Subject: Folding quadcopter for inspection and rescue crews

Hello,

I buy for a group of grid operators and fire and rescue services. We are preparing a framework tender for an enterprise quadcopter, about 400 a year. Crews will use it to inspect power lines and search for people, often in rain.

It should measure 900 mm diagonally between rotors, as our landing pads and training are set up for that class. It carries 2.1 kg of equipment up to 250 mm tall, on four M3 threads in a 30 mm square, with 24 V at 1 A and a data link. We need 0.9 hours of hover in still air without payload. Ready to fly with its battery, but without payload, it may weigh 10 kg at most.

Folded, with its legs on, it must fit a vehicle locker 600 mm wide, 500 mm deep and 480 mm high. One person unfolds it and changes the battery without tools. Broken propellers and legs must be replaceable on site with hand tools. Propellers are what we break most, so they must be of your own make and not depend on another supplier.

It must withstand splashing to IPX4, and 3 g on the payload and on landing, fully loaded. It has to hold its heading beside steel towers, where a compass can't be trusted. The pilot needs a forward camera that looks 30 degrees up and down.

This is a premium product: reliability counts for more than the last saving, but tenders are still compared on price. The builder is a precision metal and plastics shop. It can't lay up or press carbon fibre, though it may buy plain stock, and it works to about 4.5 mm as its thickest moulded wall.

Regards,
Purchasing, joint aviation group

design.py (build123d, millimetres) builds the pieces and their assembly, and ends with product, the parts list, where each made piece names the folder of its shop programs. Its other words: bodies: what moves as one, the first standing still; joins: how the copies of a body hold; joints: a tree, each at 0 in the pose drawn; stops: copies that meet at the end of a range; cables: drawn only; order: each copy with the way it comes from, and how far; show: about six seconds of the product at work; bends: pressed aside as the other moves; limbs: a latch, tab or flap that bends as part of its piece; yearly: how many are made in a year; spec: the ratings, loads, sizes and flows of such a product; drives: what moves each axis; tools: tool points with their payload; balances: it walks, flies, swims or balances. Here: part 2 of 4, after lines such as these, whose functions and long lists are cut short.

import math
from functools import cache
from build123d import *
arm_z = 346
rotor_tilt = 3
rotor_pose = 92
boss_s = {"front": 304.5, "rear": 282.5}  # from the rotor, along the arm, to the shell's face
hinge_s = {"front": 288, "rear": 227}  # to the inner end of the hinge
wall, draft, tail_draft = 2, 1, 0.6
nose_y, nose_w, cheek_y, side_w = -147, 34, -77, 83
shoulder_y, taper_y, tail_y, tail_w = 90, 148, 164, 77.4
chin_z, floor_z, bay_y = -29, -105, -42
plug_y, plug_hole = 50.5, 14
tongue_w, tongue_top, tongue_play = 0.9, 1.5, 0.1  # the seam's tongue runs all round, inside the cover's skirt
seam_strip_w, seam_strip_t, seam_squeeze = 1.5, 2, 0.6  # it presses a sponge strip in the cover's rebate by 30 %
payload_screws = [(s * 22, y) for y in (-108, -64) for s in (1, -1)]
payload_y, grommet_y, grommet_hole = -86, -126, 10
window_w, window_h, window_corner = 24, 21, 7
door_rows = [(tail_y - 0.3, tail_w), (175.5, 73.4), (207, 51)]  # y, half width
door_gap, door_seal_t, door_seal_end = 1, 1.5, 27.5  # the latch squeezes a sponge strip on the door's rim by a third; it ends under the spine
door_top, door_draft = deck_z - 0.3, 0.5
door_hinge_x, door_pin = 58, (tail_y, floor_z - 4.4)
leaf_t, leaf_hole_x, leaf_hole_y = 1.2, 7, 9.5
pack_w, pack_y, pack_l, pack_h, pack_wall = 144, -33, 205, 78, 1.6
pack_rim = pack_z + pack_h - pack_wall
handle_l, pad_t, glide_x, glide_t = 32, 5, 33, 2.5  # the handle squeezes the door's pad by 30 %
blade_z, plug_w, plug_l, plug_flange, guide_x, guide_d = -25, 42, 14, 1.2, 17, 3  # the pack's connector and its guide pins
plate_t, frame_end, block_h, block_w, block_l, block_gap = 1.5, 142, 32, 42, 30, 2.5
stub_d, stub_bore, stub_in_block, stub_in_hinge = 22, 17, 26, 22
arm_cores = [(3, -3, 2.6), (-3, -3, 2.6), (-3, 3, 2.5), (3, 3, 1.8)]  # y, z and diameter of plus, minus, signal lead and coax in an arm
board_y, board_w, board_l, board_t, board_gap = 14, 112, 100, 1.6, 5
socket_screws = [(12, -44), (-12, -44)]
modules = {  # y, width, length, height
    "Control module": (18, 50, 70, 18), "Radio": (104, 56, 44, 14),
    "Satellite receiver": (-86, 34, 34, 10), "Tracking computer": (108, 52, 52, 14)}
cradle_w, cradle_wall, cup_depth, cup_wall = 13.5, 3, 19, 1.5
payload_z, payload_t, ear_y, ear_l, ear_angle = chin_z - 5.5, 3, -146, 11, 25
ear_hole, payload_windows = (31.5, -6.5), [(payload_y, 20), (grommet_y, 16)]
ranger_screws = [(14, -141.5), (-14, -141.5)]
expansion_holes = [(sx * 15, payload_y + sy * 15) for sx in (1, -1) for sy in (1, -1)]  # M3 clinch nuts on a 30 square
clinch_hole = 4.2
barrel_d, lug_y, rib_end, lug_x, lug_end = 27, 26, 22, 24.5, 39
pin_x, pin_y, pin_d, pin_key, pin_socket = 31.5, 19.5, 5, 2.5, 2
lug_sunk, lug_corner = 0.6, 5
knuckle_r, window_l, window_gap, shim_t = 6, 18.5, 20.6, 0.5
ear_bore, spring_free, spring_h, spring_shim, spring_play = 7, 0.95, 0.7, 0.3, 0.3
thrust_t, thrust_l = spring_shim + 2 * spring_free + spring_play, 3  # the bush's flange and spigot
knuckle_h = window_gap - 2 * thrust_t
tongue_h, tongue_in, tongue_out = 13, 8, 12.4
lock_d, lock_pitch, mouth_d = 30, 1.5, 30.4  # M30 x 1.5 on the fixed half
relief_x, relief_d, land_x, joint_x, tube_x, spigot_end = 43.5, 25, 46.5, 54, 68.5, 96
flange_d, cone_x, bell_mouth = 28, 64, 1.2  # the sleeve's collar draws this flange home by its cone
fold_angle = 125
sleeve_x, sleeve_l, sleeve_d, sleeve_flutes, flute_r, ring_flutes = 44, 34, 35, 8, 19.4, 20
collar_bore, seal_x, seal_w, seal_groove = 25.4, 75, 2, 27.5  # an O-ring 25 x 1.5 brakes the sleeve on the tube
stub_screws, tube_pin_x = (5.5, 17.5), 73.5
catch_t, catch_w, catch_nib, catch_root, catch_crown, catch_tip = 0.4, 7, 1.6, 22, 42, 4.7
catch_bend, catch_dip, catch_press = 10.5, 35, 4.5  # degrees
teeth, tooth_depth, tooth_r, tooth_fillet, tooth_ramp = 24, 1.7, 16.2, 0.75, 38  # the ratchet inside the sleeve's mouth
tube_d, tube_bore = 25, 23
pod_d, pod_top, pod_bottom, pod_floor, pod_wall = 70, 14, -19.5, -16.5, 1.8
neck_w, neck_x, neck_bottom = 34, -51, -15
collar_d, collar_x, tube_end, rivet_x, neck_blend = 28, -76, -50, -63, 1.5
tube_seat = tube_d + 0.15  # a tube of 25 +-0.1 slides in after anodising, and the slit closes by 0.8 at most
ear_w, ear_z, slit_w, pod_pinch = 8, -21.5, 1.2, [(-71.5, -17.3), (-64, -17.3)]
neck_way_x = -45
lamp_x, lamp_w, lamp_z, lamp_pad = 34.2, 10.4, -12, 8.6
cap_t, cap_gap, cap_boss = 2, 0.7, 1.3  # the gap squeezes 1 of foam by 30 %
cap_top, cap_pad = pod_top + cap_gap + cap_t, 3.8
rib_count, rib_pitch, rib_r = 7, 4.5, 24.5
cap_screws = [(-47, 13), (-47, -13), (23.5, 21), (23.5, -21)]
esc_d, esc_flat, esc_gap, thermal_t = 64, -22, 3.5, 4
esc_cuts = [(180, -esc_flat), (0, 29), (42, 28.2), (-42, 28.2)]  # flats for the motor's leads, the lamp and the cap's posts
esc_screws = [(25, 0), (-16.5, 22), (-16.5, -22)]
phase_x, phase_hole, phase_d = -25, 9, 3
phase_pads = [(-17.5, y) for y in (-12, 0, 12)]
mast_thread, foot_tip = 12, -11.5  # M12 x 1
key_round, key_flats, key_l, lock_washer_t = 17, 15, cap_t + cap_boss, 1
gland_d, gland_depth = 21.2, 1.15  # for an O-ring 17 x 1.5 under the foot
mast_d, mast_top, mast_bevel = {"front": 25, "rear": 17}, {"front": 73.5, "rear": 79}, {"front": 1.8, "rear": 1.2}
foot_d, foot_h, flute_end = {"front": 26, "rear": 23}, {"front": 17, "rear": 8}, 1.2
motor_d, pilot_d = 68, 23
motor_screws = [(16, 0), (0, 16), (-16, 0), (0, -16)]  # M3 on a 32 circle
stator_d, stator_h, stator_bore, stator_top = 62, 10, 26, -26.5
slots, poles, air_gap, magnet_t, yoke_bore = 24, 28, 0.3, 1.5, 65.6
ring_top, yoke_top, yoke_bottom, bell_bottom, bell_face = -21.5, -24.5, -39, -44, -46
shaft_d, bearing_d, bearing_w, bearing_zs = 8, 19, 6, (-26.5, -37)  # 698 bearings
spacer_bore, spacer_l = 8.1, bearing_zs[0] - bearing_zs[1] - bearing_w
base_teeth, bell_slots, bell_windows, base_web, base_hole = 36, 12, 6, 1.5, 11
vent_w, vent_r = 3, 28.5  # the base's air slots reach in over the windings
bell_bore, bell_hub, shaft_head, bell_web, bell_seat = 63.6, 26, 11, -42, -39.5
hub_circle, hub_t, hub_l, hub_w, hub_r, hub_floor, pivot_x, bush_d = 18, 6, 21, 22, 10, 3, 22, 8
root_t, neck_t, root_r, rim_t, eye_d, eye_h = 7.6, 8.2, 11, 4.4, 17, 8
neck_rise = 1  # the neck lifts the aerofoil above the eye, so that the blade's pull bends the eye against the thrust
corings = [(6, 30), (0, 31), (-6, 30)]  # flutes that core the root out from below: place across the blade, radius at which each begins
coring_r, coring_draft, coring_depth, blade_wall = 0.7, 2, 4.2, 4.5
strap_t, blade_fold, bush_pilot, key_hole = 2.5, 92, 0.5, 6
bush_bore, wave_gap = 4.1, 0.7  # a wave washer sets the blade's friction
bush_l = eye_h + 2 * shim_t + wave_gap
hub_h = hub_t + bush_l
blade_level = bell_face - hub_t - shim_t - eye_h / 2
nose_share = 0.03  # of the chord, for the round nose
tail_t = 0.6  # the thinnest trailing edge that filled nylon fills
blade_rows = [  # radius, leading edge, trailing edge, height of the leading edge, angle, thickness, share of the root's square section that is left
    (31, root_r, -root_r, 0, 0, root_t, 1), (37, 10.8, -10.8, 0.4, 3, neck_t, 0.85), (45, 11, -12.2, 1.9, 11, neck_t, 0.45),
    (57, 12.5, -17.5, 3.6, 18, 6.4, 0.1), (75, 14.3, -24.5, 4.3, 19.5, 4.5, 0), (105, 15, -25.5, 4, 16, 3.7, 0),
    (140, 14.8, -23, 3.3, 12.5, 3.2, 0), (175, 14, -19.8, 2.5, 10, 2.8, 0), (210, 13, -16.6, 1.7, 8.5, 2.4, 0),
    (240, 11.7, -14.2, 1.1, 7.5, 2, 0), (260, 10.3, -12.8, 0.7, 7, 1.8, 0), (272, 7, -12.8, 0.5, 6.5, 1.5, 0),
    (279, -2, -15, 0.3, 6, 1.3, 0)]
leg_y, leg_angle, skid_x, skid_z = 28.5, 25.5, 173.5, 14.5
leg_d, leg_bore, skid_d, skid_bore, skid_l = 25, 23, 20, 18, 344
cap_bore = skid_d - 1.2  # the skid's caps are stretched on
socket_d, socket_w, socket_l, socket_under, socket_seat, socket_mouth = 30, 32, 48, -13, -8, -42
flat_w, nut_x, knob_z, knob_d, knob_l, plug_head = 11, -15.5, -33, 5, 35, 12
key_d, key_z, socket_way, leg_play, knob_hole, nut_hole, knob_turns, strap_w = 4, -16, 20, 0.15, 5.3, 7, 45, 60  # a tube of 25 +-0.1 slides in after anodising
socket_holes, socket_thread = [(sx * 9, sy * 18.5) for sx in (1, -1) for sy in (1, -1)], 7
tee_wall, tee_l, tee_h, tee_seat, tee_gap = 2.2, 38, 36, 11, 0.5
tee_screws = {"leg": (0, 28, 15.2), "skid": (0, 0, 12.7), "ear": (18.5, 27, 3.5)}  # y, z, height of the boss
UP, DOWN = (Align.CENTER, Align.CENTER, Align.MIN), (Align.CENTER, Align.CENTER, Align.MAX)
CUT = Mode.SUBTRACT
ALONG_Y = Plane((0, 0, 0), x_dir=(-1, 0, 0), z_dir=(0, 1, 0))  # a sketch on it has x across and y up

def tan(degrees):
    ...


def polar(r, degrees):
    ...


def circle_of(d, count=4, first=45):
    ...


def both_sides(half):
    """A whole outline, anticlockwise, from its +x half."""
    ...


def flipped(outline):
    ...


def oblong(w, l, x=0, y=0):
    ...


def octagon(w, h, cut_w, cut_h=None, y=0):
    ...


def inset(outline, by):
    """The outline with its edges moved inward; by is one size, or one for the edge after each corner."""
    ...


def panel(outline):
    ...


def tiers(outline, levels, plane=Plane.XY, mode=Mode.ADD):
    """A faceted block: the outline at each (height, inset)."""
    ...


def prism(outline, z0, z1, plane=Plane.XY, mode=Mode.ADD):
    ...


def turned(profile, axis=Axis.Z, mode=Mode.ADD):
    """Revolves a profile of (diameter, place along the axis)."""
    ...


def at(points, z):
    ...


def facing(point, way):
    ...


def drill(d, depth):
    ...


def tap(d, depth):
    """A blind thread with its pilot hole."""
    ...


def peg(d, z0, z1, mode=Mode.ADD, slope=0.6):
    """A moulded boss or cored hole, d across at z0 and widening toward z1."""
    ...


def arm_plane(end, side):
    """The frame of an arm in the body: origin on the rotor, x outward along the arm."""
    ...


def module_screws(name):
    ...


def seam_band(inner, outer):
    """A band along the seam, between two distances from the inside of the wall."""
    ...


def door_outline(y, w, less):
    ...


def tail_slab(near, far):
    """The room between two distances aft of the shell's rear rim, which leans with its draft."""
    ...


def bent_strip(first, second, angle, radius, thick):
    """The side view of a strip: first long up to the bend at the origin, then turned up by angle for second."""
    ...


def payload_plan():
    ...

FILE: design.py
def ear_plan():
    """One ear, from the end of its bend outward."""
    return [(21, 0), (30, -ear_l), (36, -ear_l), (36, 0)]


def make_payload_plate():
    """The underside is z = 0; two ears at the front lean down to take a gimbal's dampers."""
    with BuildPart() as plate:
        prism(both_sides(payload_plan()), 0, payload_t)
        side = Plane((0, ear_y, payload_t), x_dir=(0, -1, 0), z_dir=(1, 0, 0))
        dy, dz = polar(payload_t, 90 + ear_angle)
        ear = Plane((0, ear_y + dy, dz - payload_t), x_dir=(1, 0, 0), z_dir=(0, dy, dz))
        for k in (1, -1):
            extrude(side.offset(k * 28.5) * bent_strip(1, 0.01, ear_angle, payload_t, payload_t), 7.5, both=True)
            prism(ear_plan() if k > 0 else flipped(ear_plan()), 0, payload_t, ear)
            with Locations(ear.location * Pos(k * ear_hole[0], ear_hole[1], payload_t)):
                drill(3.4, payload_t)
        for x, y in payload_screws:
            with facing((x, y, 0), (0, 0, -1)):
                CounterSinkHole(1.7, 3.45, payload_t, counter_sink_angle=90)
        with at(ranger_screws, payload_t):
            drill(2.8, payload_t)
        with at(expansion_holes, payload_t):
            drill(clinch_hole, payload_t)
        for y, d in payload_windows:
            with Locations((0, y, payload_t)):
                drill(d, payload_t)
    return plate.part


# ---- Folding joint
def fixed_half_section(pockets):
    """Seen along the arm: the barrel and its lug, with or without the two pockets between the ribs."""
    r = barrel_d / 2
    with BuildSketch() as section:
        Circle(r)
        Rectangle(lug_y, barrel_d, align=(Align.MIN, Align.CENTER))
        if pockets:
            with BuildSketch(mode=CUT) as gaps:
                with Locations((0, 6), (0, -6)):
                    Rectangle(lug_y + 5, 9.6, align=(Align.MIN, Align.CENTER))
                Circle(r, mode=CUT)
                fillet(gaps.vertices().filter_by_position(Axis.X, 1, r + 1), 2.1)
    return section.sketch


def lug_slope():
    return [(0, 14), (rib_end, 21), (rib_end, lug_y + 1), (0, lug_y + 1)]


def land_profile():
    """The thread that the sleeve is screwed on, from the joint's face inward."""
    return [(lock_d - 2, joint_x), (lock_d, joint_x - 1), (lock_d, land_x)]


def mouth_profile():
    """The cable way flares where the leads leave it."""
    return [(stub_bore + 2 * bell_mouth, joint_x), (stub_bore, joint_x - 2 * bell_mouth)]


def knuckle_window():
    with BuildSketch(ALONG_Y.offset(pin_y - knuckle_r - 0.3)) as window:
        with Locations((-lug_x, 0)):
            Rectangle(window_l, window_gap, align=(Align.MAX, Align.CENTER))
    return window.sketch


def window_reliefs():
    return [(lug_x + 1.1, k * (window_gap / 2 - 1.1)) for k in (1, -1)]


def tongue_slot():
    with BuildSketch(ALONG_Y.offset(tongue_in - 0.5)) as slot:
        with Locations((-pin_x - 14, 0)):
            RectangleRounded(32, tongue_h + 0.4, 3.2)
    return slot.sketch


def lug_recess():
    with BuildSketch() as recess:
        Polygon((lug_x - 1, 2.5), (lug_end, 14), (lug_x - 1, 14), align=None)
        fillet(recess.vertices(), 1.6)
    return recess.sketch


def make_fixed_half():
    r = barrel_d / 2
    with BuildPart() as half:
        extrude(Plane.YZ * fixed_half_section(True), rib_end, dir=(1, 0, 0))
        extrude(Plane.YZ.offset(rib_end) * fixed_half_section(False), lug_end - rib_end, dir=(1, 0, 0))
        fillet(half.edges().filter_by(Axis.Z).sort_by_distance((lug_end, lug_y, 0))[0], lug_corner)
        prism(lug_slope(), -r, r, mode=CUT)
        turned([(0, joint_x), *land_profile(), (relief_d, land_x), (relief_d, relief_x), (barrel_d, relief_x), (barrel_d, lug_end), (0, lug_end)], Axis.X)
        turned([(0, 0), (stub_d + 1.1, 0), (stub_d + 0.1, 0.5), (stub_d + 0.1, stub_in_hinge), (stub_bore, stub_in_hinge), *mouth_profile()[::-1], (0, joint_x)], Axis.X, CUT)
        extrude(knuckle_window(), lug_y, mode=CUT)
        for x, z in window_reliefs():
            with facing((x, lug_y, z), (0, 1, 0)):
                drill(3, lug_y - pin_y + knuckle_r + 0.3)
        extrude(tongue_slot(), lug_y, mode=CUT)
        with Locations((pin_x, pin_y, r)):
            drill(ear_bore, barrel_d)
        for way in (1, -1):  # it serves either hand, turned over
            extrude(Pos(0, 0, way * r) * lug_recess(), lug_sunk, dir=(0, 0, -way), mode=CUT)
            for x in stub_screws:
                with facing((x, 0, way * r), (0, 0, way)):
                    drill(2.8, 4)
    return half.part


def heel():
    """The knuckle's corner that meets the back of the window when the arm is folded."""
    reach = 8.5
    x, y = polar(reach, 180 - math.degrees(math.acos((pin_x - lug_x) / reach)) - fold_angle)
    return pin_x + x, pin_y + y


def knuckle_plan():
    with BuildSketch() as plan:
        with Locations((pin_x, pin_y)):
            Circle(knuckle_r)
        Polygon((pin_x, pin_y), (pin_x + 4, pin_y - 4), (heel()[0], pin_y - 2), heel(), (pin_x + 2.5, pin_y + 5.3), align=None)
    return plan.sketch


def tongue_plan():
    return [(pin_x, pin_y - knuckle_r + 0.5), (pin_x + 6.5, tongue_in), (joint_x, tongue_in), (joint_x, tongue_out),
            (sleeve_x - 1, tongue_out), (heel()[0], pin_y - 2), (pin_x, pin_y)]


def cone_point(d):
    """Where the flange's 45 degree cone is d across."""
    return d, cone_x + (flange_d - d) / 2


def spigot_profile():
    """From the end that is glued into the tube, over the tube's shoulder and the cone, to the joint's face."""
    spigot, neck = tube_bore - 0.1, tube_d + 0.1
    return [(spigot - 1, spigot_end), (spigot, spigot_end - 0.5), (spigot, tube_x), (neck, tube_x), cone_point(neck), cone_point(flange_d), (flange_d, joint_x)]


def spigot_bore():
    return [(stub_bore + 3, spigot_end), (stub_bore + 3, tube_x + 8), (stub_bore, tube_x + 8)]


def make_moving_half():
    with BuildPart() as half:
        turned([(0, spigot_end), *spigot_profile(), (0, joint_x)], Axis.X)
        extrude(knuckle_plan(), knuckle_h / 2, both=True)
        prism(tongue_plan(), -tongue_h / 2, tongue_h / 2)
        turned([(0, spigot_end), *spigot_bore(), (stub_bore, pin_x), (0, pin_x)], Axis.X, CUT)
        # the mouth is chamfered opposite the tongue, in whose hollow the leads lie
        r = stub_bore / 2 + bell_mouth
        revolve(panel([(joint_x, 0, r - 3), (joint_x, 0, r), (joint_x + 3, 0, r - 3)]), Axis.X, 180, mode=CUT)
        for z in (r - 3, 3 - r):
            with facing((joint_x, 0, z), (1, 0, 0)):
                Cone(3, 0, 3, align=UP, mode=CUT)
        with Locations((pin_x, pin_y, knuckle_h / 2)):
            drill(pin_d + 0.03, knuckle_h)
        for roll in (-rotor_tilt, 180 + rotor_tilt):  # one pin hole for each hand
            with Locations(Rot(roll, 0, 0) * Pos(tube_pin_x, 0, tube_d / 2)):
                drill(2, 5)
    return half.part


def sleeve_scallops():
    """Centre, radius and first x of the flutes in the body and in the end ring."""
    body = [(polar(flute_r, (k + 0.5) * 360 / sleeve_flutes), 3, sleeve_x + 2.25) for k in range(sleeve_flutes)]
    return body + [(polar(17.4, k * 360 / ring_flutes), 2, sleeve_x + sleeve_l - 8) for k in range(ring_flutes)]


def sleeve_outside():
    end, ring = sleeve_x + sleeve_l, sleeve_x + sleeve_l - 8
    return [(30.4, end), (32, end - 0.8), (32, ring), (sleeve_d, ring - 1.5), (sleeve_d, sleeve_x + 2.25), (sleeve_d + 1.5, sleeve_x + 1.5), (sleeve_d + 1.5, sleeve_x)]


def sleeve_inside(thread_d):
    """From the mouth: ratchet, thread, the bore that centres the flange, the cone that draws it home, and the collar round the tube."""
    pilot = flange_d + 0.06
    return [(mouth_d, sleeve_x), (mouth_d, land_x + 0.2), (thread_d, land_x + 0.2 + (mouth_d - thread_d) / 2), (thread_d, sleeve_relief()[1]), (pilot, sleeve_relief()[1]),
            cone_point(pilot), cone_point(collar_bore), (collar_bore, sleeve_x + sleeve_l)]


def sleeve_relief():
    return joint_x + 1, joint_x + 4


def tooth_path():
    """The middle of a ratchet pocket's round end, with where its square flank and its ramp begin: y, z."""
    y, low = catch_nib / 2 + 0.1 - tooth_fillet, mouth_d / 2 - 1.5
    return [(y, low), (y, tooth_r), (y - (tooth_r - low) / tan(tooth_ramp), low)]


def make_lock_sleeve():
    """A union nut: it is screwed on the fixed half, and its collar clamps the two halves' faces together."""
    end = sleeve_x + sleeve_l
    with BuildPart() as sleeve:
        turned(sleeve_outside() + sleeve_inside(lock_d), Axis.X)
        for d, (x0, x1) in ((mouth_d, sleeve_relief()), (seal_groove, (seal_x, seal_x + seal_w))):
            turned([(0, x0), (d, x0), (d, x1), (0, x1)], Axis.X, CUT)
        for (y, z), r, start in sleeve_scallops():
            with facing((end, y, z), (1, 0, 0)):
                drill(2 * r, end - start)
        with BuildSketch(mode=Mode.PRIVATE) as pocket:
            Polygon(*tooth_path(), align=None)
            offset(amount=tooth_fillet)
        with BuildSketch(Plane.YZ.offset(sleeve_x)):
            with PolarLocations(0, teeth):
                add(pocket.sketch)
        extrude(amount=tooth_depth, mode=CUT)
    return sleeve.part


def pin_profile():
    """From the tapered tip, which lines the springs up, over the shoulder that presses them, to the crown; the head's underside is z = 0."""
    long, shank, journal = barrel_d - 0.2, pin_d - 0.03, ear_bore - 0.05
    shoulder = knuckle_h / 2 + spring_shim + 2 * spring_h - barrel_d / 2
    return [(shank - 1, -long), (shank, -long + 1.2), (shank, shoulder), (journal - 0.4, shoulder), (journal, shoulder + 0.2), (journal, 0), (9, 0), (9, 1.1), (8, 1.6)]


def thrust_profile():
    """From the spigot that stands in the lower ear to the flange's top; the flange's underside is z = 0."""
    spigot, flange = ear_bore - 0.06, 2 * knuckle_r
    return [(spigot - 0.6, -thrust_l), (spigot, 0.3 - thrust_l), (spigot, 0), (flange, 0), (flange, thrust_t - 0.4), (flange - 0.8, thrust_t)]


def make_hinge_bush():
    with BuildPart() as bush:
        turned([(pin_d + 0.03, -thrust_l), *thrust_profile(), (pin_d + 0.03, thrust_t)])
    return bush.part


def make_hinge_pin():
    outline = pin_profile()
    with BuildPart() as pin:
        turned([(0, outline[0][1]), *outline, (0, outline[-1][1])])
        with facing((0, 0, outline[0][1]), (0, 0, -1)):
            tap(3, 7)
        with Locations((0, 0, outline[-1][1])):
            drill(pin_key, pin_socket + 1)
        with BuildSketch(Plane.XY.offset(outline[-1][1])):
            RegularPolygon(pin_key / 2 + 0.02, 6, major_radius=False)
        extrude(amount=-pin_socket, mode=CUT)
    return pin.part


def catch_line():
    """The underside of the catch, from the side: its foot, the rise to its crown, and the dip of its nib."""
    crown = catch_crown, (catch_crown - catch_root) * tan(catch_bend)
    dx, dz = polar(catch_tip, -catch_dip)
    return [(1.5, 0), (catch_root, 0), crown, (crown[0] + dx, crown[1] + dz)]

def catch_plan(wide, narrow, tip):
    """It is wide for the thumb, and narrows to the nib."""
    half, end = catch_w / 2, catch_nib / 2
    with BuildSketch() as plan:
        Polygon((1.5, -half), (wide, -half), (narrow, -end), (tip, -end), (tip, end), (narrow, end), (wide, half), (1.5, half), align=None)
        fillet(plan.vertices().group_by(Axis.X)[0], 2)
        with Locations(*[(x, 0) for x in stub_screws]):
            Circle(1.35, mode=CUT)
    return plan.sketch


catch_wide, catch_narrow = catch_crown - 3, sleeve_x - 0.4


def make_sleeve_catch():
    """A pawl that springs up into the sleeve's mouth. The closing sleeve rides over its nib and clicks; a thumb presses it down to let go."""
    under = catch_line()
    over = inset(under, [catch_t, catch_t, catch_t, 0])[1:3]
    dx, dz = polar(catch_t, 90 - catch_dip)
    with BuildPart() as catch:
        with BuildSketch(Plane.XZ) as side:
            Polygon(*under, (under[3][0] + dx, under[3][1] + dz), *over[::-1], (under[0][0], catch_t), align=None)
            for corner, radius in ((under[1], 6), (over[0], 5), (under[2], 5), (over[1], 6)):
                fillet(side.vertices().sort_by_distance(corner)[0], radius * catch_t)
        extrude(amount=catch_w, both=True)
        extrude(catch_plan(catch_wide, catch_narrow, land_x), 10, mode=Mode.INTERSECT)
    return catch.part


# ---- Pod
def pod_plan(neck_end=neck_x):
    with BuildSketch() as plan:
        Circle(pod_d / 2)
        if neck_end:
            Rectangle(-neck_end, neck_w, align=(Align.MAX, Align.CENTER))
            fillet(plan.vertices().filter_by_position(Axis.X, -40, -20), 8)
        if neck_end == neck_x:
            fillet(plan.vertices().group_by(Axis.X)[0], neck_blend)
        with Locations((lamp_x, 0)):
            Rectangle(5, 20, align=(Align.MIN, Align.CENTER), mode=CUT)
    return plan.sketch


def pod_pocket():
    with BuildSketch() as plan:
        Circle(pod_d / 2 - pod_wall)
        with Locations(*cap_screws[2:]):
            Circle(2.6, mode=CUT)
        fillet(plan.vertices().filter_by_position(Axis.X, 10, 30), 5.2)
    return plan.sketch


def neck_pocket():
    with BuildSketch() as plan:
        with Locations((-35, 0)):
            RectangleRounded(24, 20, 5.2)
    return plan.sketch


def pinch_ear():
    """The clamp's ear from the side."""
    return [(collar_x, -12.6), (collar_x, ear_z + 1.5), (collar_x + 1.5, ear_z), (-61, ear_z), (-56, neck_bottom), (neck_x, neck_bottom), (neck_x, -12.6)]


blend_end = -12.2
saw_d, saw_z, saw_x = 32, -27, -56.5  # the slit passes the seat's end, and runs out on a saw's radius


def make_pod_housing():
    with BuildPart() as pod:
        extrude(Plane.XY.offset(neck_bottom) * pod_plan(), pod_top - neck_bottom)
        extrude(Plane.XY.offset(pod_bottom) * pod_plan(0), neck_bottom - pod_bottom)
        turned([(0, collar_x), (collar_d, collar_x), (collar_d, neck_x), (0, neck_x)], Axis.X)
        with BuildPart():  # the collar's blend into the neck, which stops short of the ear
            turned([(0, neck_x - neck_blend), (collar_d + 2 * neck_blend, neck_x - neck_blend), (collar_d + 2 * neck_blend, neck_x), (0, neck_x)], Axis.X)
            with facing((neck_x - neck_blend, 0, 0), (1, 0, 0)):
                Torus(collar_d / 2 + neck_blend, neck_blend, mode=CUT)
            prism(oblong(pod_d * 2, neck_w), blend_end, pod_top, mode=Mode.INTERSECT)
        prism(pinch_ear(), -ear_w / 2, ear_w / 2, Plane.XZ)
        extrude(Plane.XY.offset(pod_floor) * pod_pocket(), pod_top - pod_floor, mode=CUT)
        extrude(Plane.XY.offset(lamp_z) * neck_pocket(), pod_top - lamp_z, mode=CUT)
        prism(oblong(10, lamp_w, lamp_x), lamp_z, pod_top, mode=CUT)
        turned([(0, collar_x), (tube_seat + 0.6, collar_x), (tube_seat, collar_x + 0.3), (tube_seat, tube_end), (stub_bore, tube_end), (stub_bore, neck_way_x), (0, neck_way_x)], Axis.X, CUT)
        with BuildSketch(Plane.XZ):
            with Locations((saw_x - 15, saw_z)):
                SlotCenterToCenter(30, saw_d)
        extrude(amount=slit_w / 2, both=True, mode=CUT)
        for x, z in pod_pinch:
            with facing((x, ear_w / 2, z), (0, 1, 0)):
                drill(2.8, ear_w / 2)
                drill(2.5, ear_w)
        with Locations((rivet_x, 0, collar_d / 2)):
            drill(2.1, 3)
        with at(cap_screws, pod_top):
            tap(2, 5)
        # the floor: the motor's pilot, screws and leads, and the controller's screws
        with Locations((0, 0, pod_floor)):
            drill(pilot_d, 3)
            with Locations(*motor_screws):
                CounterSinkHole(1.7, 3.45, 3, counter_sink_angle=90)
        with Locations((phase_x, 0, pod_floor)):
            drill(phase_hole, 3)
        with at(esc_screws, pod_floor):
            drill(2.5, 3)
    return pod.part


def make_pod_cap():
    with BuildPart() as cap:
        extrude(pod_plan(), cap_t)
        chamfer(cap.edges().group_by(Axis.Z)[-1], 0.5)
        turned([(31, cap_t), (35, cap_t), (34, cap_t + 0.7), (32, cap_t + 0.7)])
        prism(oblong(1.2, 36), cap_t, cap_t + 1, mode=CUT)  # two drains in the ring
        # a boss that stiffens it under the mast, pads that its screws bear on, and two lips that centre it
        turned([(0, 0), (56, 0), (53, -cap_boss), (0, -cap_boss)])
        with at(cap_screws, 0):
            Cylinder(cap_pad / 2, cap_gap, align=DOWN)
        with BuildSketch():
            Circle(pod_d / 2 - pod_wall - 0.15)
            Circle(pod_d / 2 - pod_wall - 1.35, mode=CUT)
            Rectangle(26, pod_d, mode=Mode.INTERSECT)
        extrude(amount=-2)
        with Locations((0, 0, cap_t)):
            drill(gland_d, gland_depth)
        with BuildSketch(Plane.XY.offset(cap_t)):
            RegularPolygon(key_flats / 2 + 0.05, 6, major_radius=False)
        extrude(amount=-key_l, mode=CUT)
        with BuildSketch(Plane.XY.offset(cap_t)):
            for k in range(rib_count):
                y = (k - rib_count // 2) * rib_pitch
                x = math.sqrt(rib_r ** 2 - y ** 2)
                with Locations((x, y), (-x, y)):
                    SlotOverall(9, 1.6)
        extrude(amount=1.2, taper=5)
        with at(cap_screws, cap_t):
            CounterSinkHole(1.1, 2, counter_sink_angle=90)
    return cap.part


def make_pod_gasket():
    with BuildPart() as gasket:
        with BuildSketch():
            add(pod_plan())
            with BuildSketch(mode=CUT) as opening:
                Circle(pod_d / 2 - pod_wall)
                with Locations((lamp_x - 3, 0)):
                    Rectangle(5, 30, align=(Align.MIN, Align.CENTER), mode=CUT)
                with Locations(*cap_screws[2:]):
                    Circle(3.2, mode=CUT)
                fillet(opening.vertices().filter_by(lambda v: abs(v.Y) > 1), 1.5)
            with Locations(*cap_screws):
                Circle(cap_pad / 2 + 0.1, mode=CUT)
        extrude(amount=1)
    return gasket.part


def lens_outline():
    return both_sides([(4, -14), (6, -12), (7.4, pod_top)])


@cache
def lens_room():
    with BuildPart() as room:
        tiers(oblong(7.4, 21.6, y=0.4), [(-2.5, 0), (2, 0.15)], Plane.YZ)
    return room.part


def make_lamp_lens():
    """The back of its rim lies on x = 0."""
    with BuildPart() as lens:
        tiers(lens_outline(), [(0, 0), (2, 0.1), (3.4, 1.4)], Plane.YZ)
        prism(both_sides([(lamp_w / 2 - 0.15, lamp_z + 0.2), (lamp_w / 2 - 0.15, pod_top)]), -2.5, 0, Plane.YZ)
        add(lens_room(), mode=CUT)
    return lens.part


def make_lamp_board():
    with BuildPart() as board:
        with BuildSketch():
            RectangleRounded(lamp_w - 0.4, 24, 1)
        extrude(amount=1)
    return board.part


def make_controller_board():
    with BuildPart() as board:
        with BuildSketch():
            Circle(esc_d / 2)
            for angle, reach in esc_cuts:
                with Locations(polar(reach + 10, angle)):
                    Rectangle(20, esc_d, rotation=angle, mode=CUT)
            with Locations(*esc_screws):
                Circle(1.35, mode=CUT)
            with Locations(*phase_pads):
                Circle(1.075, mode=CUT)
        extrude(amount=board_t)
    return board.part


def make_thermal_pad():  # a heat-conducting gap filler of 5 W/m K
    with BuildPart() as pad:
        turned([(pilot_d + 1, 0), (39, 0), (39, thermal_t), (pilot_d + 1, thermal_t)])
    return pad.part


def foot_bore(end):
    return 23.1 if end == "front" else mast_d[end] + 0.1


def foot_profile(end):
    """From the thread's tip round to the bore."""
    d, h = foot_d[end], foot_h[end]
    return [(6, foot_tip), (mast_thread - 1.4, foot_tip), (mast_thread, foot_tip + 0.7), (mast_thread, -key_l - 2), (mast_thread - 1.6, -key_l - 2), (mast_thread - 1.6, -key_l),
            (key_round, -key_l), (key_round, 0), (d, 0), (d, h - 0.3), (d - 0.6, h), (foot_bore(end), h), (foot_bore(end), 2), (6, 2)]


key_top = 0.1 - gland_depth


def foot_key():
    with BuildSketch() as key:
        RegularPolygon(key_flats / 2, 6, major_radius=False)
    return key.sketch


def mast_foot(end):
    with BuildPart() as foot:
        turned(foot_profile(end))
        with BuildSketch(Plane.XY.offset(key_top)):
            Circle(key_round)
            add(foot_key(), mode=CUT)
        extrude(amount=-key_l, mode=CUT)
    return foot.part


def foot_flutes():
    return circle_of(foot_d["rear"] + 0.6)


def make_front_mast_foot():
    return mast_foot("front")


def make_rear_mast_foot():
    with BuildPart() as foot:
        add(mast_foot("rear"))
        with at(foot_flutes(), foot_h["rear"]):
            drill(4, foot_h["rear"] - flute_end)
    return foot.part


def mast_room(end):
    """The hollow of a mast; heights count from the pod's cap."""
    top = mast_top[end] - cap_top - 1.6
    wide, low = (20.6, foot_h[end] - 6) if end == "front" else (mast_d[end] - 3, 2)
    return [(0, low), (wide, low), (wide - 2 * (top - low) * tan(0.5), top), (0, top)]


def mast(end):
    d, top, low = mast_d[end], mast_top[end] - cap_top, mast_room(end)[0][1]
    seat = [(0, low), (22.9, low), (23, foot_h[end]), (d, foot_h[end])] if end == "front" else [(0, low), (d, low)]
    narrow = d - 2 * (top - seat[-1][1]) * tan(0.5)
    with BuildPart() as radome:
        turned([*seat, (narrow, top - mast_bevel[end]), (narrow - 2 * mast_bevel[end], top), (0, top)])
        turned(mast_room(end), mode=CUT)
    return radome.part


def make_front_mast():
    return mast("front")


def make_rear_mast():
    return mast("rear")


# ---- Motor
def base_outside():
    """From the stator's end to the pilot."""
    low, web, seat, pilot = bearing_zs[1], pod_bottom - base_web, stator_bore - 0.05, pilot_d - 0.05
    return [(seat - 0.8, low), (seat, low + 0.4), (seat, stator_top), (37, stator_top), (37, web), (motor_d - 1, web), (motor_d - 1, pod_bottom),
            (pilot, pod_bottom), (pilot, pod_bottom + 1.2), (pilot - 0.6, pod_bottom + 1.5)]


def base_inside():
    """Two bearing seats with a shoulder between them. The outer rings slide in, and their retaining compound sets once the shaft's screw is tight."""
    (high, low), seat = bearing_zs, bearing_d + 0.02
    return [(seat + 0.6, low), (seat, low + 0.3), (seat, low + bearing_w), (bearing_d - 2, low + bearing_w), (bearing_d - 2, high),
            (seat, high), (seat, pod_bottom + 1.2), (seat + 0.6, pod_bottom + 1.5)]


def make_motor_base():
    with BuildPart() as base:
        turned(base_outside() + base_inside()[::-1])
        with at(motor_screws, pod_bottom):
            drill(3, pod_bottom - stator_top)
        with Locations((phase_x, 0, pod_bottom)):
            drill(base_hole, base_web)
        with BuildSketch(Plane.XY.offset(pod_bottom)):
            for angle, inner in base_vents():
                with Locations(polar((inner + motor_d / 2) / 2, angle)):
                    SlotCenterToCenter(motor_d / 2 - inner, vent_w, rotation=angle)
        extrude(amount=-base_web, mode=CUT)
    return base.part


def base_vents():
    """Angle and inner radius of the slots through which the air enters to the windings; three are short, beside the leads."""
    angles = [k * 360 / base_teeth for k in range(base_teeth)]
    return [(angle, motor_d / 2 - 0.5 if abs(angle - 180) < 15 else vent_r) for angle in angles]


def bell_window():
    with BuildSketch() as window:
        Circle(29)
        Circle(16, mode=CUT)
        Polygon((4, 0), (40, -36 * tan(30)), (40, 36 * tan(30)), align=None, mode=Mode.INTERSECT)
        fillet(window.vertices(), 3.2)
    return window.sketch


bell_saw_d, bell_saw_r, bell_slot_w, bell_slot_zs = 20, 41, 0.7, (-41.9, -40.4)


def bell_outside():
    """From the propeller's face to the lip that centres the yoke."""
    lip = yoke_bore - 0.05
    return [(bell_hub, bell_face), (bell_hub, bell_bottom), (motor_d - 1.6, bell_bottom), (motor_d, bell_bottom + 0.8), (motor_d, yoke_bottom),
            (lip, yoke_bottom), (lip, yoke_bottom + 1.5)]


def make_bell():
    with BuildPart() as bell:
        turned([(shaft_head, bell_face), *bell_outside(), (bell_bore, yoke_bottom + 1.5), (bell_bore, bell_web), (bell_hub, bell_web), (bell_hub, bell_seat),
                (shaft_head, bell_seat), (shaft_head, bearing_zs[1]), (shaft_d, bearing_zs[1]), (shaft_d, bell_face + 1.5), (shaft_head, bell_face + 1.5)])
        with BuildSketch(Plane.XY.offset(bell_bottom)):
            with PolarLocations(0, bell_windows):
                add(bell_window())
        extrude(amount=bell_web - bell_bottom, mode=CUT)
        with Locations(*[(0, 0, z + bell_slot_w) for z in bell_slot_zs]), PolarLocations(bell_saw_r, bell_slots):
            drill(bell_saw_d, bell_slot_w)
        with at(circle_of(hub_circle), bell_seat):
            drill(3, bell_seat - bell_face)
    return bell.part


def make_yoke():
    with BuildPart() as yoke:
        turned([(yoke_bore, yoke_bottom), (motor_d, yoke_bottom), (motor_d, yoke_top), (yoke_bore, yoke_top)])
    return yoke.part


def ring_outside():
    spigot = yoke_bore - 0.05
    return [(motor_d - 1, ring_top), (motor_d, ring_top - 0.5), (motor_d, yoke_top), (spigot, yoke_top), (spigot, yoke_top - 1)]


def make_balance_ring():
    with BuildPart() as ring:
        turned([(bell_bore, ring_top), *ring_outside(), (bell_bore, yoke_top - 1)])
    return ring.part


def shaft_profile():
    """From the tapped end, over the bearings' journal and the bell's press fit, to the head that centres the propeller."""
    top, head, journal = bearing_zs[0] + bearing_w - 0.1, shaft_head - 0.05, shaft_d + 0.005  # ground to k5
    return [(shaft_d - 0.8, top), (journal, top - 0.4), (journal, bearing_zs[1]), (shaft_d + 0.04, bearing_zs[1] - 0.5), (shaft_d + 0.04, bell_face + 1.5),
            (head, bell_face + 1.5), (head, bell_face - 1.2), (head - 0.6, bell_face - 1.5)]


def make_motor_shaft():
    outline = shaft_profile()
    with BuildPart() as shaft:
        turned([(0, outline[0][1]), *outline, (0, outline[-1][1])])
        with Locations((0, 0, outline[0][1])):
            tap(4, 7)
    return shaft.part


def make_bearing_spacer():
    """The shaft's screw clamps it between the two inner rings, so that the balls aren't squeezed."""
    with BuildPart() as spacer:
        turned([(spacer_bore, 0), (shaft_head, 0), (shaft_head, spacer_l), (spacer_bore, spacer_l)])
    return spacer.part


# ---- Propeller
def hub_outline():
    with BuildSketch() as plan:
        SlotCenterToCenter(2 * pivot_x, 2 * hub_r)
        Polygon(*both_sides([(hub_l / 2, -hub_w / 2), (pivot_x, -hub_r), (pivot_x, hub_r), (hub_l / 2, hub_w / 2)]), align=None)
    return plan.sketch


def make_hub():
    """Its face on the bell is z = 0; the middle block stops the folded blades."""
    with BuildPart() as hub:
        extrude(hub_outline(), -hub_t)
        prism(oblong(hub_l, hub_w), -hub_h, -hub_t)
        drill(shaft_head, hub_h)
        with at([(pivot_x, 0), (-pivot_x, 0)], 0):
            drill(4, hub_t)
        with facing((0, 0, -hub_t), (0, 0, -1)), Locations((pivot_x, 0), (-pivot_x, 0)):  # the bushes' pilots
            drill(bush_d, bush_pilot)
        with facing((0, 0, -hub_h), (0, 0, -1)), Locations(*circle_of(hub_circle)):
            drill(6, hub_h - hub_floor)
            drill(3.4, hub_h)
    return hub.part


def make_hub_plate():
    """The hub's screws pass through it, so that the propeller comes off as one."""
    with BuildPart() as plate:
        with BuildSketch():
            add(hub_outline())
            with Locations(*circle_of(hub_circle)):
                Circle(key_hole / 2, mode=CUT)
            with Locations((pivot_x, 0), (-pivot_x, 0)):
                Circle(2.1, mode=CUT)
        extrude(amount=strap_t)
    return plate.part


def make_pivot_bush():
    with BuildPart() as bush:
        turned([(bush_bore, 0), (bush_d - 0.1, 0), (bush_d - 0.1, bush_l + bush_pilot), (bush_bore, bush_l + bush_pilot)])
    return bush.part


def blade_sections():
    """The rows, faired: a cubic through each four gives two more sections between its middle two."""
    def between(r, rows):
        shares = [math.prod((r - b[0]) / (a[0] - b[0]) for b in rows if b != a) for a in rows]
        return [sum(share * size for share, size in zip(shares, column)) for column in zip(*rows)]

    return [between(a[0] + (b[0] - a[0]) * j / 3, blade_rows[max(k - 1, 0):k + 3])
            for k, (a, b) in enumerate(zip(blade_rows, blade_rows[1:])) for j in range(3)] + blade_rows[-1:]


def camber(row, hand, u):
    """The point of a section's middle line that lies at the share u of its chord, from the leading edge."""
    r, lead, trail, height, angle = row[:5]
    chord, arch = lead - trail, min(0.04, angle / 150)
    height += neck_rise * (1 - max(row[6], 0))
    return r - pivot_x, hand * (lead - chord * u), height - chord * u * tan(angle) + 4 * arch * chord * u * (1 - u)


def blade_thickness(row, u):
    """The NACA four-digit thickness, blended toward the root into its square section."""
    thick, square = row[5], max(row[6], 0)
    naca = 2.969 * math.sqrt(u) - 1.26 * u - 3.516 * u ** 2 + 2.843 * u ** 3 - 1.036 * u ** 4
    return square * thick + (1 - square) * (tail_t * u + (thick - 0.3 * tail_t) * naca)


def aerofoil(row, hand):
    """Upper face, tail, lower face, and the nose: a parabola that runs into both faces."""
    start, shares = nose_share * (1 - max(row[6], 0)), (0, 0.04, 0.12, 0.3, 0.5, 0.75, 1)
    line = [(*camber(row, hand, u), blade_thickness(row, u)) for u in (start + (1 - start) * share for share in shares)]
    upper, lower = [[(x, y, z + way * t / 2) for x, y, z, t in line] for way in (1, -1)]
    steps = [math.sqrt(nose_share + share) for share in shares]
    return Face(Wire([Edge.make_spline(upper, parameters=steps), Edge.make_line(upper[-1], lower[-1]),
                      Edge.make_spline(lower, parameters=steps), Edge.make_bezier(lower[0], camber(row, hand, -start), upper[0])]))


def blade_coring(hand, across, start):
    """The room of a round-bottomed flute in the underside. It runs out where the blade is no thicker than a moulded wall."""
    sections, (wide, high), foot = [], polar(coring_r, coring_draft), coring_r + eye_h * tan(coring_draft)
    for row in [(start, *blade_rows[0][1:]), *(row for row in blade_sections() if row[0] > start)]:
        u = (row[1] - across) / (row[1] - row[2])
        (x, y, z), thick = camber(row, hand, u), blade_thickness(row, u)
        centre = z - thick / 2 + coring_depth * (thick - blade_wall) / (root_t - blade_wall) - coring_r
        arc = [(x, y - wide, centre + high), (x, y, centre + coring_r), (x, y + wide, centre + high)]
        flanks = [arc[-1], (x, y + foot, centre - eye_h), (x, y - foot, centre - eye_h), arc[0]]
        sections.append(Face(Wire([Edge.make_three_point_arc(*arc), *Wire.make_polygon(flanks, close=False).edges()])))
        if thick < blade_wall:
            break
    end = Plane((start - pivot_x, hand * across, 0), z_dir=(0, 1, 0))
    with BuildPart() as room:
        loft(sections)
        revolve(sections[0].split(end), Axis(end.origin, (0, 0, 1)), 180)
    return room.part


def blade(hand):
    """Origin on the pivot; hand 1 turns anticlockwise from above."""
    strap_l = blade_rows[0][0] - pivot_x
    with BuildPart() as wing:
        loft([aerofoil(row, hand) for row in blade_sections()])
        prism([(0, -rim_t / 2), (strap_l, -root_t / 2), (strap_l, root_t / 2), (0, rim_t / 2)], -root_r, root_r, Plane.XZ)
        Cylinder(root_r, rim_t)
        Cylinder(eye_d / 2, eye_h)
        add([blade_coring(hand, *place) for place in corings], mode=CUT)
        Hole(bush_d / 2 + 0.05, eye_h)
    return wing.part


def make_ccw_blade():
    return blade(1)


def make_cw_blade():
    return blade(-1)


# ---- Landing gear
def socket_section():
    """The barrel, with a flat for the wing screw and one for its nut."""
    r = socket_d / 2
    with BuildSketch() as section:
        Circle(r)
        for x in (socket_w / 2, nut_x):
            tx, ty = polar(r, math.degrees(math.atan2(flat_w / 2, abs(x)) + math.acos(r / math.hypot(x, flat_w / 2))))
            flat = [(tx, -ty), (abs(x), -flat_w / 2), (abs(x), flat_w / 2), (tx, ty)]
            Polygon(*(flat if x > 0 else flipped(flat)), align=None)
    return section.sketch


leg_saw_y, leg_saw_z = 24, -26  # the slits run up into the foot, so that the wing screw closes them on the thinnest tube


def socket_plate():
    with BuildSketch() as plan:
        RectangleRounded(socket_w, socket_l, 3)
    return plan.sketch


def make_leg_socket():
    """Its sloping top lies under the floor of the body. The wing screw passes through the leg, and draws the slit barrel tight on it."""
    bore = leg_d + leg_play
    with BuildPart() as socket:
        extrude(Plane.XY.offset(socket_under) * socket_plate(), 22)
        floor = Plane((0, 0, 0), x_dir=(1, 0, -tan(leg_angle)), z_dir=(tan(leg_angle), 0, 1))
        split(bisect_by=floor, keep=Keep.BOTTOM)
        extrude(Plane.XY.offset(socket_mouth) * socket_section(), socket_under - socket_mouth)
        turned([(0, socket_mouth), (bore + 1, socket_mouth), (bore, socket_mouth + 0.5), (bore, socket_seat), (socket_way, socket_seat), (socket_way, 10), (0, 10)], mode=CUT)
        with BuildSketch(Plane.YZ):
            with Locations((leg_saw_y, leg_saw_z - 15), (-leg_saw_y, leg_saw_z - 15)):
                SlotCenterToCenter(30, saw_d, rotation=90)
        extrude(amount=slit_w / 2, both=True, mode=CUT)
        with facing((socket_w / 2, 0, knob_z), (1, 0, 0)):
            drill(knob_hole, socket_w / 2)
        with facing((nut_x, 0, knob_z), (-1, 0, 0)):
            drill(nut_hole, -nut_x)
        with facing((socket_w / 2, 0, key_z), (1, 0, 0)):
            drill(key_d, socket_w)
        with Locations(floor.location), Locations(*socket_holes):
            tap(3, socket_thread)
    return socket.part


def plug_profile():
    """From the end that is glued into the leg to the top, at z = 0."""
    head, spigot, long = leg_d + leg_play - 0.1, leg_bore - 0.1, plug_head + 25
    return [(spigot - 1, -long), (spigot, 0.5 - long), (spigot, -plug_head), (head, -plug_head), (head, -1), (head - 2, 0)]


plug_bore, plug_slot, plug_slot_z = 19, key_d + 0.2, key_z - socket_seat - 2.5


def make_leg_plug():
    """The slot finds the socket's cross pin, and so lines the hole up with the wing screw."""
    with BuildPart() as plug:
        turned([(plug_bore, plug_profile()[0][1]), *plug_profile(), (plug_bore, 0)])
        prism(oblong(leg_d + 2, plug_slot), plug_slot_z, 0, mode=CUT)
        with facing((leg_d / 2, 0, knob_z - socket_seat), (1, 0, 0)):
            drill(knob_hole, leg_d)
    return plug.part


@cache
def tee_pipes():
    with BuildPart() as pipes:
        turned([(0, -tee_l / 2), (skid_d, -tee_l / 2), (skid_d, tee_l / 2), (0, tee_l / 2)], Axis.Y)
        turned([(0, 0), (skid_d - 1, 0), (leg_d - 0.8, 9), (leg_d, tee_seat), (leg_d, tee_h), (0, tee_h)])
    return pipes.part


def make_tee_half():
    """Origin on the skid's axis, z up the leg; the halves part at x = 0."""
    with BuildPart() as tee:
        turned([(0, -tee_l / 2), (skid_d + 2 * tee_wall, -tee_l / 2), (skid_d + 2 * tee_wall, tee_l / 2), (0, tee_l / 2)], Axis.Y)
        turned([(0, 0), (skid_d + 2 * tee_wall - 1, 0), (leg_d + 2 * tee_wall, 9), (leg_d + 2 * tee_wall, tee_h), (0, tee_h)])
        for y, z, high in tee_screws.values():
            for k in {y, -y}:
                with facing((0, k, z), (1, 0, 0)):
                    peg(8, high, 0, slope=1)
        tiers(oblong(2 * tee_screws["ear"][0], 8, y=tee_screws["ear"][1]), [(0, 0), (3, 0.06)], Plane.YZ)
        tiers(oblong(tee_l + 10, tee_h + 20, y=tee_h / 2 - 10), [(tee_gap / 2, 0), (17, 0.3)], Plane.YZ, Mode.INTERSECT)
        add(tee_pipes(), mode=CUT)
        for y, z, high in tee_screws.values():
            for k in {y, -y}:
                with facing((high, k, z), (1, 0, 0)):
                    drill(3.3, high)
    return tee.part


def make_skid_cap():
    """The tube's end lies on z = 0."""
    with BuildPart() as cap:
        turned([(0, 4), (2 * skid_z - 3, 4), (2 * skid_z, 2.5), (2 * skid_z, -6), (24.5, -8), (24, -21), (cap_bore, -21), (cap_bore, 0), (0, 0)])
    return cap.part


# ---- Bought parts, to their catalogue sizes
def screw(d, length, head, key, recess):
    """head is the head's profile from the shank up; key is the size of the hexagon socket."""
    lead = 0.12 * d
    with BuildPart() as part:
        turned([(0, -length), (d - 2 * lead, -length), (d, -length + lead), *head, (0, head[-1][1])])
        with BuildSketch(Plane.XY.offset(head[-1][1])):
            RegularPolygon(key / 2, 6, major_radius=False)
        extrude(amount=-recess, mode=CUT)
    return part.part


def button_screw(d, length):
    wide, high = 1.9 * d, 0.55 * d
    return screw(d, length, [(d, 0), (wide, 0), (wide, 0.15 * high), (0.91 * wide, 0.4 * high), (0.7 * wide, 0.78 * high), (0.45 * wide, high)], 0.62 * d, 0.35 * d)


def cap_screw(d, length):
    wide = 1.5 * d + (1 if d > 2.5 else 0.75)
    return screw(d, length, [(d, 0), (wide, 0), (wide, 0.9 * d), (wide - 0.2 * d, d)], 0.8 * d, 0.55 * d)


def flat_screw(d, length, wide):
    return screw(d, length, [(d, -(wide - d) / 2), (wide, 0)], 0.65 * d, 0.35 * d)


def tapping_screw(d, length):
    wide, high = 1.9 * d, 0.83 * d
    with BuildPart() as part:
        turned([(0, -length), (0.2 * d, -length), (d, -length + 0.8 * d), (d, 0), (wide, 0), (wide, 0.55 * high), (0.66 * wide, high), (0, high)])
        with Locations((0, 0, high)):
            Box(d, 0.25 * d, high, mode=CUT)
            Box(0.25 * d, d, high, mode=CUT)
    return part.part


def ring(bore, outside, high):
    with BuildPart() as part:
        turned([(bore, 0), (outside, 0), (outside, high), (bore, high)])
    return part.part


def hexagon(thread, flats, high):
    with BuildPart() as part:
        with BuildSketch():
            RegularPolygon(flats / 2, 6, major_radius=False)
            Circle(thread / 2, mode=CUT)
        extrude(amount=high)
    return part.part


def lock_nut():
    with BuildPart() as nut:
        add(hexagon(3, 5.5, 2.4))
        turned([(3, 2.4), (5.2, 2.4), (4.4, 4), (3, 4)])
    return nut.part


def solid_of(profile):
    with BuildPart() as part:
        turned(profile)
    return part.part


def dowel(d, length):
    return solid_of([(0, 0), (0.8 * d, 0), (d, 0.1 * d), (d, length - 0.1 * d), (0.8 * d, length), (0, length)])


def carbon_tube(d, bore, length, holes=()):
    """Along z from 0; holes are (z, diameter, through both walls), on the +x side."""
    with BuildPart() as tube:
        add(ring(bore, d, length))
        for z, hole, through in holes:
            with facing((d / 2, 0, z), (1, 0, 0)):
                drill(hole, d if through else d / 2)
    return tube.part


def arm_tube(end):
    length = hinge_s[end] - tube_x + tube_end
    return carbon_tube(tube_d, tube_bore, length, [(tube_pin_x - tube_x, 2, False), (length + rivet_x - tube_end, 2.1, False)])


def wound_stator():
    with BuildPart() as stator:
        with BuildSketch():
            Circle(stator_d / 2)
            Circle(stator_d / 2 - 1.2, mode=CUT)
            with PolarLocations(stator_d / 2, slots, 180 / slots):
                Rectangle(4, 1.8, mode=CUT)
            Circle(19)
            with PolarLocations(24.5, slots):
                Rectangle(12, 2.6)
            Circle(stator_bore / 2, mode=CUT)
        extrude(amount=-stator_h)
        with Locations((0, 0, -stator_h / 2)), PolarLocations(24.3, slots):
            Box(9.6, 4.8, stator_h + 5)
    return stator.part


def magnet_set():
    inner = stator_d / 2 + air_gap
    with BuildPart() as magnets:
        with BuildSketch():
            Circle(yoke_bore / 2 - 0.02)
            Circle(inner, mode=CUT)
            with PolarLocations(inner, poles):
                Rectangle(2 * magnet_t - 0.8, 1.2, mode=CUT)
        extrude(amount=stator_h + 2)
    return magnets.part


def boxed_unit(w, l, h, holes=(), thread=3):
    """A cased module standing on z = 0, with tapped holes underneath."""
    with BuildPart() as unit:
        with BuildSketch():
            RectangleRounded(w, l, 2)
        extrude(amount=h)
        chamfer(unit.edges().group_by(Axis.Z)[-1], 0.6)
        for x, y in holes:
            with facing((x, y, 0), (0, 0, -1)):
                drill(thread, 6)
    return unit.part


def module_holes(name):
    return [(x, y - modules[name][0]) for x, y in module_screws(name)]


def nose_camera():
    with BuildPart() as camera:
        prism(octagon(10.25, 10.25, 1.6), -8, 7, ALONG_Y)
        turned([(0, -8), (17, -8), (17, -18.5), (15.5, -20), (13, -20), (12.5, -19), (7, -20.3), (0, -20.8)], Axis.Y)
    return camera.part


def servo_case():
    with BuildPart() as case:
        turned([(4.1, window_w - 2.5), (6.95, window_w - 2.5), (6.95, window_w - 0.25), (14, window_w - 0.25), (14, window_w + 8.5),
                (0, window_w + 8.5), (0, window_w + 4.1), (4.1, window_w + 4.1)], Axis.X)
    return case.part


def servo_output():
    with BuildPart() as output:
        turned([(0, cradle_w - 2.9), (4, cradle_w - 2.9), (4, window_w + 4), (0, window_w + 4)], Axis.X)
    return output.part

def pivot_bearing():
    """Its closed end keeps rain out of the body."""
    with BuildPart() as bush:
        turned([(4.1, 2.5 - window_w), (6.95, 2.5 - window_w), (6.95, 0.25 - window_w), (9, 0.25 - window_w), (9, -window_w - 2.2),
                (0, -window_w - 2.2), (0, -window_w - 1), (4.1, -window_w - 1)], Axis.X)
    return bush.part


def laser_ranger():
    """Its top lies on z = 0."""
    with BuildPart() as ranger:
        with BuildSketch(ALONG_Y.offset(-159)):
            with Locations((0, -7.5)):
                RectangleRounded(35, 15, 3)
        extrude(amount=21.5)
        with BuildSketch(ALONG_Y.offset(-159)):
            with Locations((8, -7.5), (-8, -7.5)):
                RectangleRounded(15, 11.5, 2)
        extrude(amount=1, mode=CUT)
        with at(ranger_screws, 0):
            drill(2.5, 5)
    return ranger.part


def pack_contacts(play):
    """Two power blades, and four pins for CAN and the power button: x, width, height."""
    return [(k * x, w + play, h + play) for x, w, h in ((9.5, 7, 1.5), (3.75, 1, 1), (1.25, 1, 1)) for k in (1, -1)]


def pack_plug():
    """Its two flanges lie on both sides of the tub's wall; the guide pins' holes are countersunk."""
    face = pack_y - plug_flange
    with BuildPart() as plug:
        prism(oblong(plug_w, plug_l, y=pack_y + plug_l / 2), blade_z - 4, pack_rim)
        for y in (face, pack_y + pack_wall + 0.2):
            prism(oblong(plug_w + 4, plug_flange, y=y + plug_flange / 2), blade_z - 6, pack_rim)
        for x, w, h in pack_contacts(0.4):
            prism(oblong(w, h, x, blade_z), face, pack_y + 9, ALONG_Y, CUT)
        for k in (1, -1):
            with facing((k * guide_x, face, blade_z), (0, -1, 0)):
                CounterSinkHole(guide_d / 2 + 0.05, 2.3, plug_l, counter_sink_angle=60)
    return plug.part


def pack_socket():
    """Its insert floats in its case; two tapered pins, 5 longer than the contacts, lead it onto the plug."""
    under, face = -block_h / 2 - plate_t, pack_y - plug_flange - 0.4
    with BuildPart() as socket:
        prism(oblong(plug_w, 15, y=face - 7.5), blade_z - 1.7, under)
        for x, w, h in pack_contacts(0):
            prism(oblong(w, h, x, blade_z), face, pack_y + 7, ALONG_Y)
        for k in (1, -1):
            turned([(0, face), (guide_d, face), (guide_d, pack_y + 9), (0.6, pack_y + 12), (0, pack_y + 12)], Axis((k * guide_x, 0, blade_z), (0, 1, 0)))
        with at(socket_screws, under):
            drill(3, 7.5)
    return socket.part


def glide_strip():
    """Its rear end is bevelled, to lead the pack under it."""
    with BuildPart() as glide:
        prism([(-40, 0), (-40, -glide_t), (30, -glide_t), (43, -0.2), (43, 0)], -3, 3, Plane.YZ)
    return glide.part


def leg_post():
    """It hangs from z = 0 by its stud, and is tapped at its foot."""
    with BuildPart() as post:
        with BuildSketch():
            RegularPolygon(2.5, 6, major_radius=False)
        extrude(amount=-post_l)
        Cylinder(1.5, 8, align=UP)
        with facing((0, 0, -post_l), (0, 0, -1)):
            drill(3, 8)
    return post.part


def o_ring(bore, cord):
    with BuildPart() as part:
        Torus((bore + cord) / 2, cord / 2)
    return part.part


def hinge_leaf(way):
    """A cranked hinge about x; way -1 is the fixed leaf with the pin, 1 the moving leaf."""
    top = floor_z - door_pin[1]
    with BuildPart() as leaf:
        prism(oblong(24, 11.7, y=way * 8.15), top - leaf_t, top)
        for x0, x1 in ((-4.9, 4.9),) if way > 0 else ((-12, -5), (5, 12)):
            turned([(0, x0), (4.2, x0), (4.2, x1), (0, x1)], Axis.X)
            prism(oblong(x1 - x0, leaf_t, (x0 + x1) / 2, way * 1.8), 0, top - 0.2)
        turned([(0, -5), (2.05 if way > 0 else 2, -5), (2.05 if way > 0 else 2, 5), (0, 5)], Axis.X, CUT if way > 0 else Mode.ADD)
        with at([(k * leaf_hole_x, way * leaf_hole_y) for k in (1, -1)], top):
            drill(3.3, leaf_t)
    return leaf.part


def wing_screw():
    with BuildPart() as knob:
        turned([(0, -knob_l), (knob_d - 1, -knob_l), (knob_d, 0.5 - knob_l), (knob_d, 0), (10, 0), (13, 2), (13, 7), (9, 10), (0, 10.5)])
        with BuildSketch(Plane.XZ) as wings:
            Polygon(*both_sides([(5, 1.5), (14, 3), (14, 10), (4, 9)]), align=None)
            fillet(wings.vertices().filter_by(lambda v: abs(v.X) > 10), 2)
        extrude(amount=2, both=True)
    return knob.part


def arm_grommet():
    """Split, so that it closes round the four leads; its flange lies against x = 0."""
    with BuildPart() as plug:
        turned([(0, -1.5), (stub_bore + 3, -1.5), (stub_bore + 3, 0), (stub_bore + 0.6, 0), (stub_bore + 0.6, 3), (stub_bore - 0.6, 3.8), (0, 3.8)], Axis.X)
        for y, z, d in arm_cores:
            with facing((4, y, z), (1, 0, 0)):
                drill(d, 6)
    return plug.part


def strip(w, l, t):
    with BuildPart() as part:
        Box(w, l, t, align=DOWN)
    return part.part


def antenna(outline):
    """Its lead leaves through a rubber tail."""
    return solid_of([(0, foot_tip - 3), (5.6, foot_tip - 3), (5.6, 0), *outline, (0, outline[-1][1])])


def grommet(hole, bore, face, back, thick):
    """The outer face of the wall is z = 0."""
    return solid_of([(bore, 1.5), (face - 1.5, 1.5), (face, 0.6), (face, 0), (hole, 0), (hole, -thick), (back, -thick), (back - 1, -thick - 1.5), (bore, -thick - 1.5)])


def twin_grommet():
    with BuildPart() as part:
        add(grommet(grommet_hole, 1, 14, 13, wall))
        with BuildSketch():
            SlotOverall(3.4, 1.6)
        extrude(amount=wall + 2, both=True, mode=CUT)
    return part.part


def seam_strips():
    """The four lengths on the left side, from the nose aft, each from one opening to the next; they lie about z = 0, and serve turned over on the right."""
    with BuildSketch() as plan:
        add(seam_band(tongue_w + tongue_play - seam_strip_w, tongue_w + tongue_play))
        with Locations((window_w + 1, 0)):
            Rectangle(4 * side_w, 4 * tail_y, align=(Align.MAX, Align.CENTER), mode=CUT)
        with Locations((side_w, plug_y)):
            Rectangle(10, plug_hole - 0.6, mode=CUT)
        for end in boss_s:
            with Locations(arm_plane(end, 1).location * Pos(-boss_s[end], 0)):
                Rectangle(10, stub_d - 0.6, mode=CUT)
    return [extrude(face, seam_strip_t / 2, both=True) for face in plan.faces().sort_by(Axis.Y)]


def door_strip():
    y, w = door_rows[0]
    with BuildPart() as part:
        prism(door_outline(y, w - 0.4, 0), y - 3, y + 3, ALONG_Y)
        prism(door_outline(y, w - 0.4 - wall, wall), y - 3, y + 3, ALONG_Y, CUT)
        prism(oblong(2 * door_seal_end, 10, y=door_top), y - 3, y + 3, ALONG_Y, CUT)
        add(tail_slab(door_gap - door_seal_t, door_gap), mode=Mode.INTERSECT)
    return part.part


def side_cap(deep):
    """The rubber cap that the seam traps on each side; the deep one holds the power button."""
    return solid_of([(0, 1.6), (15, 1.6), (15.5, 1), (17, 1), (17.5, 1.6), (19, 1.6), (20, 0), (plug_hole, 0), (plug_hole, -wall - 0.1),
                     (plug_hole + 3, -wall - 0.1), (plug_hole + 2, -wall - 1.6), (12, -wall - 1.6), (12, -deep), (0, -deep)])


# ---- Where the copies stand
BODY = Pos(0, 0, arm_z)
ARMS = [("front", 1), ("front", -1), ("rear", 1), ("rear", -1)]
ARM_NAMES = ["front left", "front right", "rear left", "rear right"]
inward = [side if end == "front" else -side for end, side in ARMS]  # the side of each arm on which its pin lies; 1 also turns clockwise
arms = [BODY * arm_plane(end, side).location for end, side in ARMS]
roots = [arm * Pos(-boss_s[end] - block_gap, 0, 0) for arm, (end, _) in zip(arms, ARMS)]
hinges = [arm * Pos(-hinge_s[end], 0, 0) for arm, (end, _) in zip(arms, ARMS)]
handed = [hinge * Rot(0 if k > 0 else 180, 0, 0) for hinge, k in zip(hinges, inward)]
pins = [hinge * Pos(pin_x, k * pin_y, 0) for hinge, k in zip(hinges, inward)]
rolled = [hinge * Rot(-k * rotor_tilt, 0, 0) for hinge, k in zip(hinges, inward)]
pods = [arm * Rot(-k * rotor_tilt, 0, 0) for arm, k in zip(arms, inward)]
caps = [pod * Pos(0, 0, cap_top) for pod in pods]
rotors = [pod * Rot(0, 0, rotor_pose) for pod in pods]
pivots = [rotor * Rot(0, 0, a) * Pos(pivot_x, 0, blade_level) for rotor in rotors for a in (0, 180)]
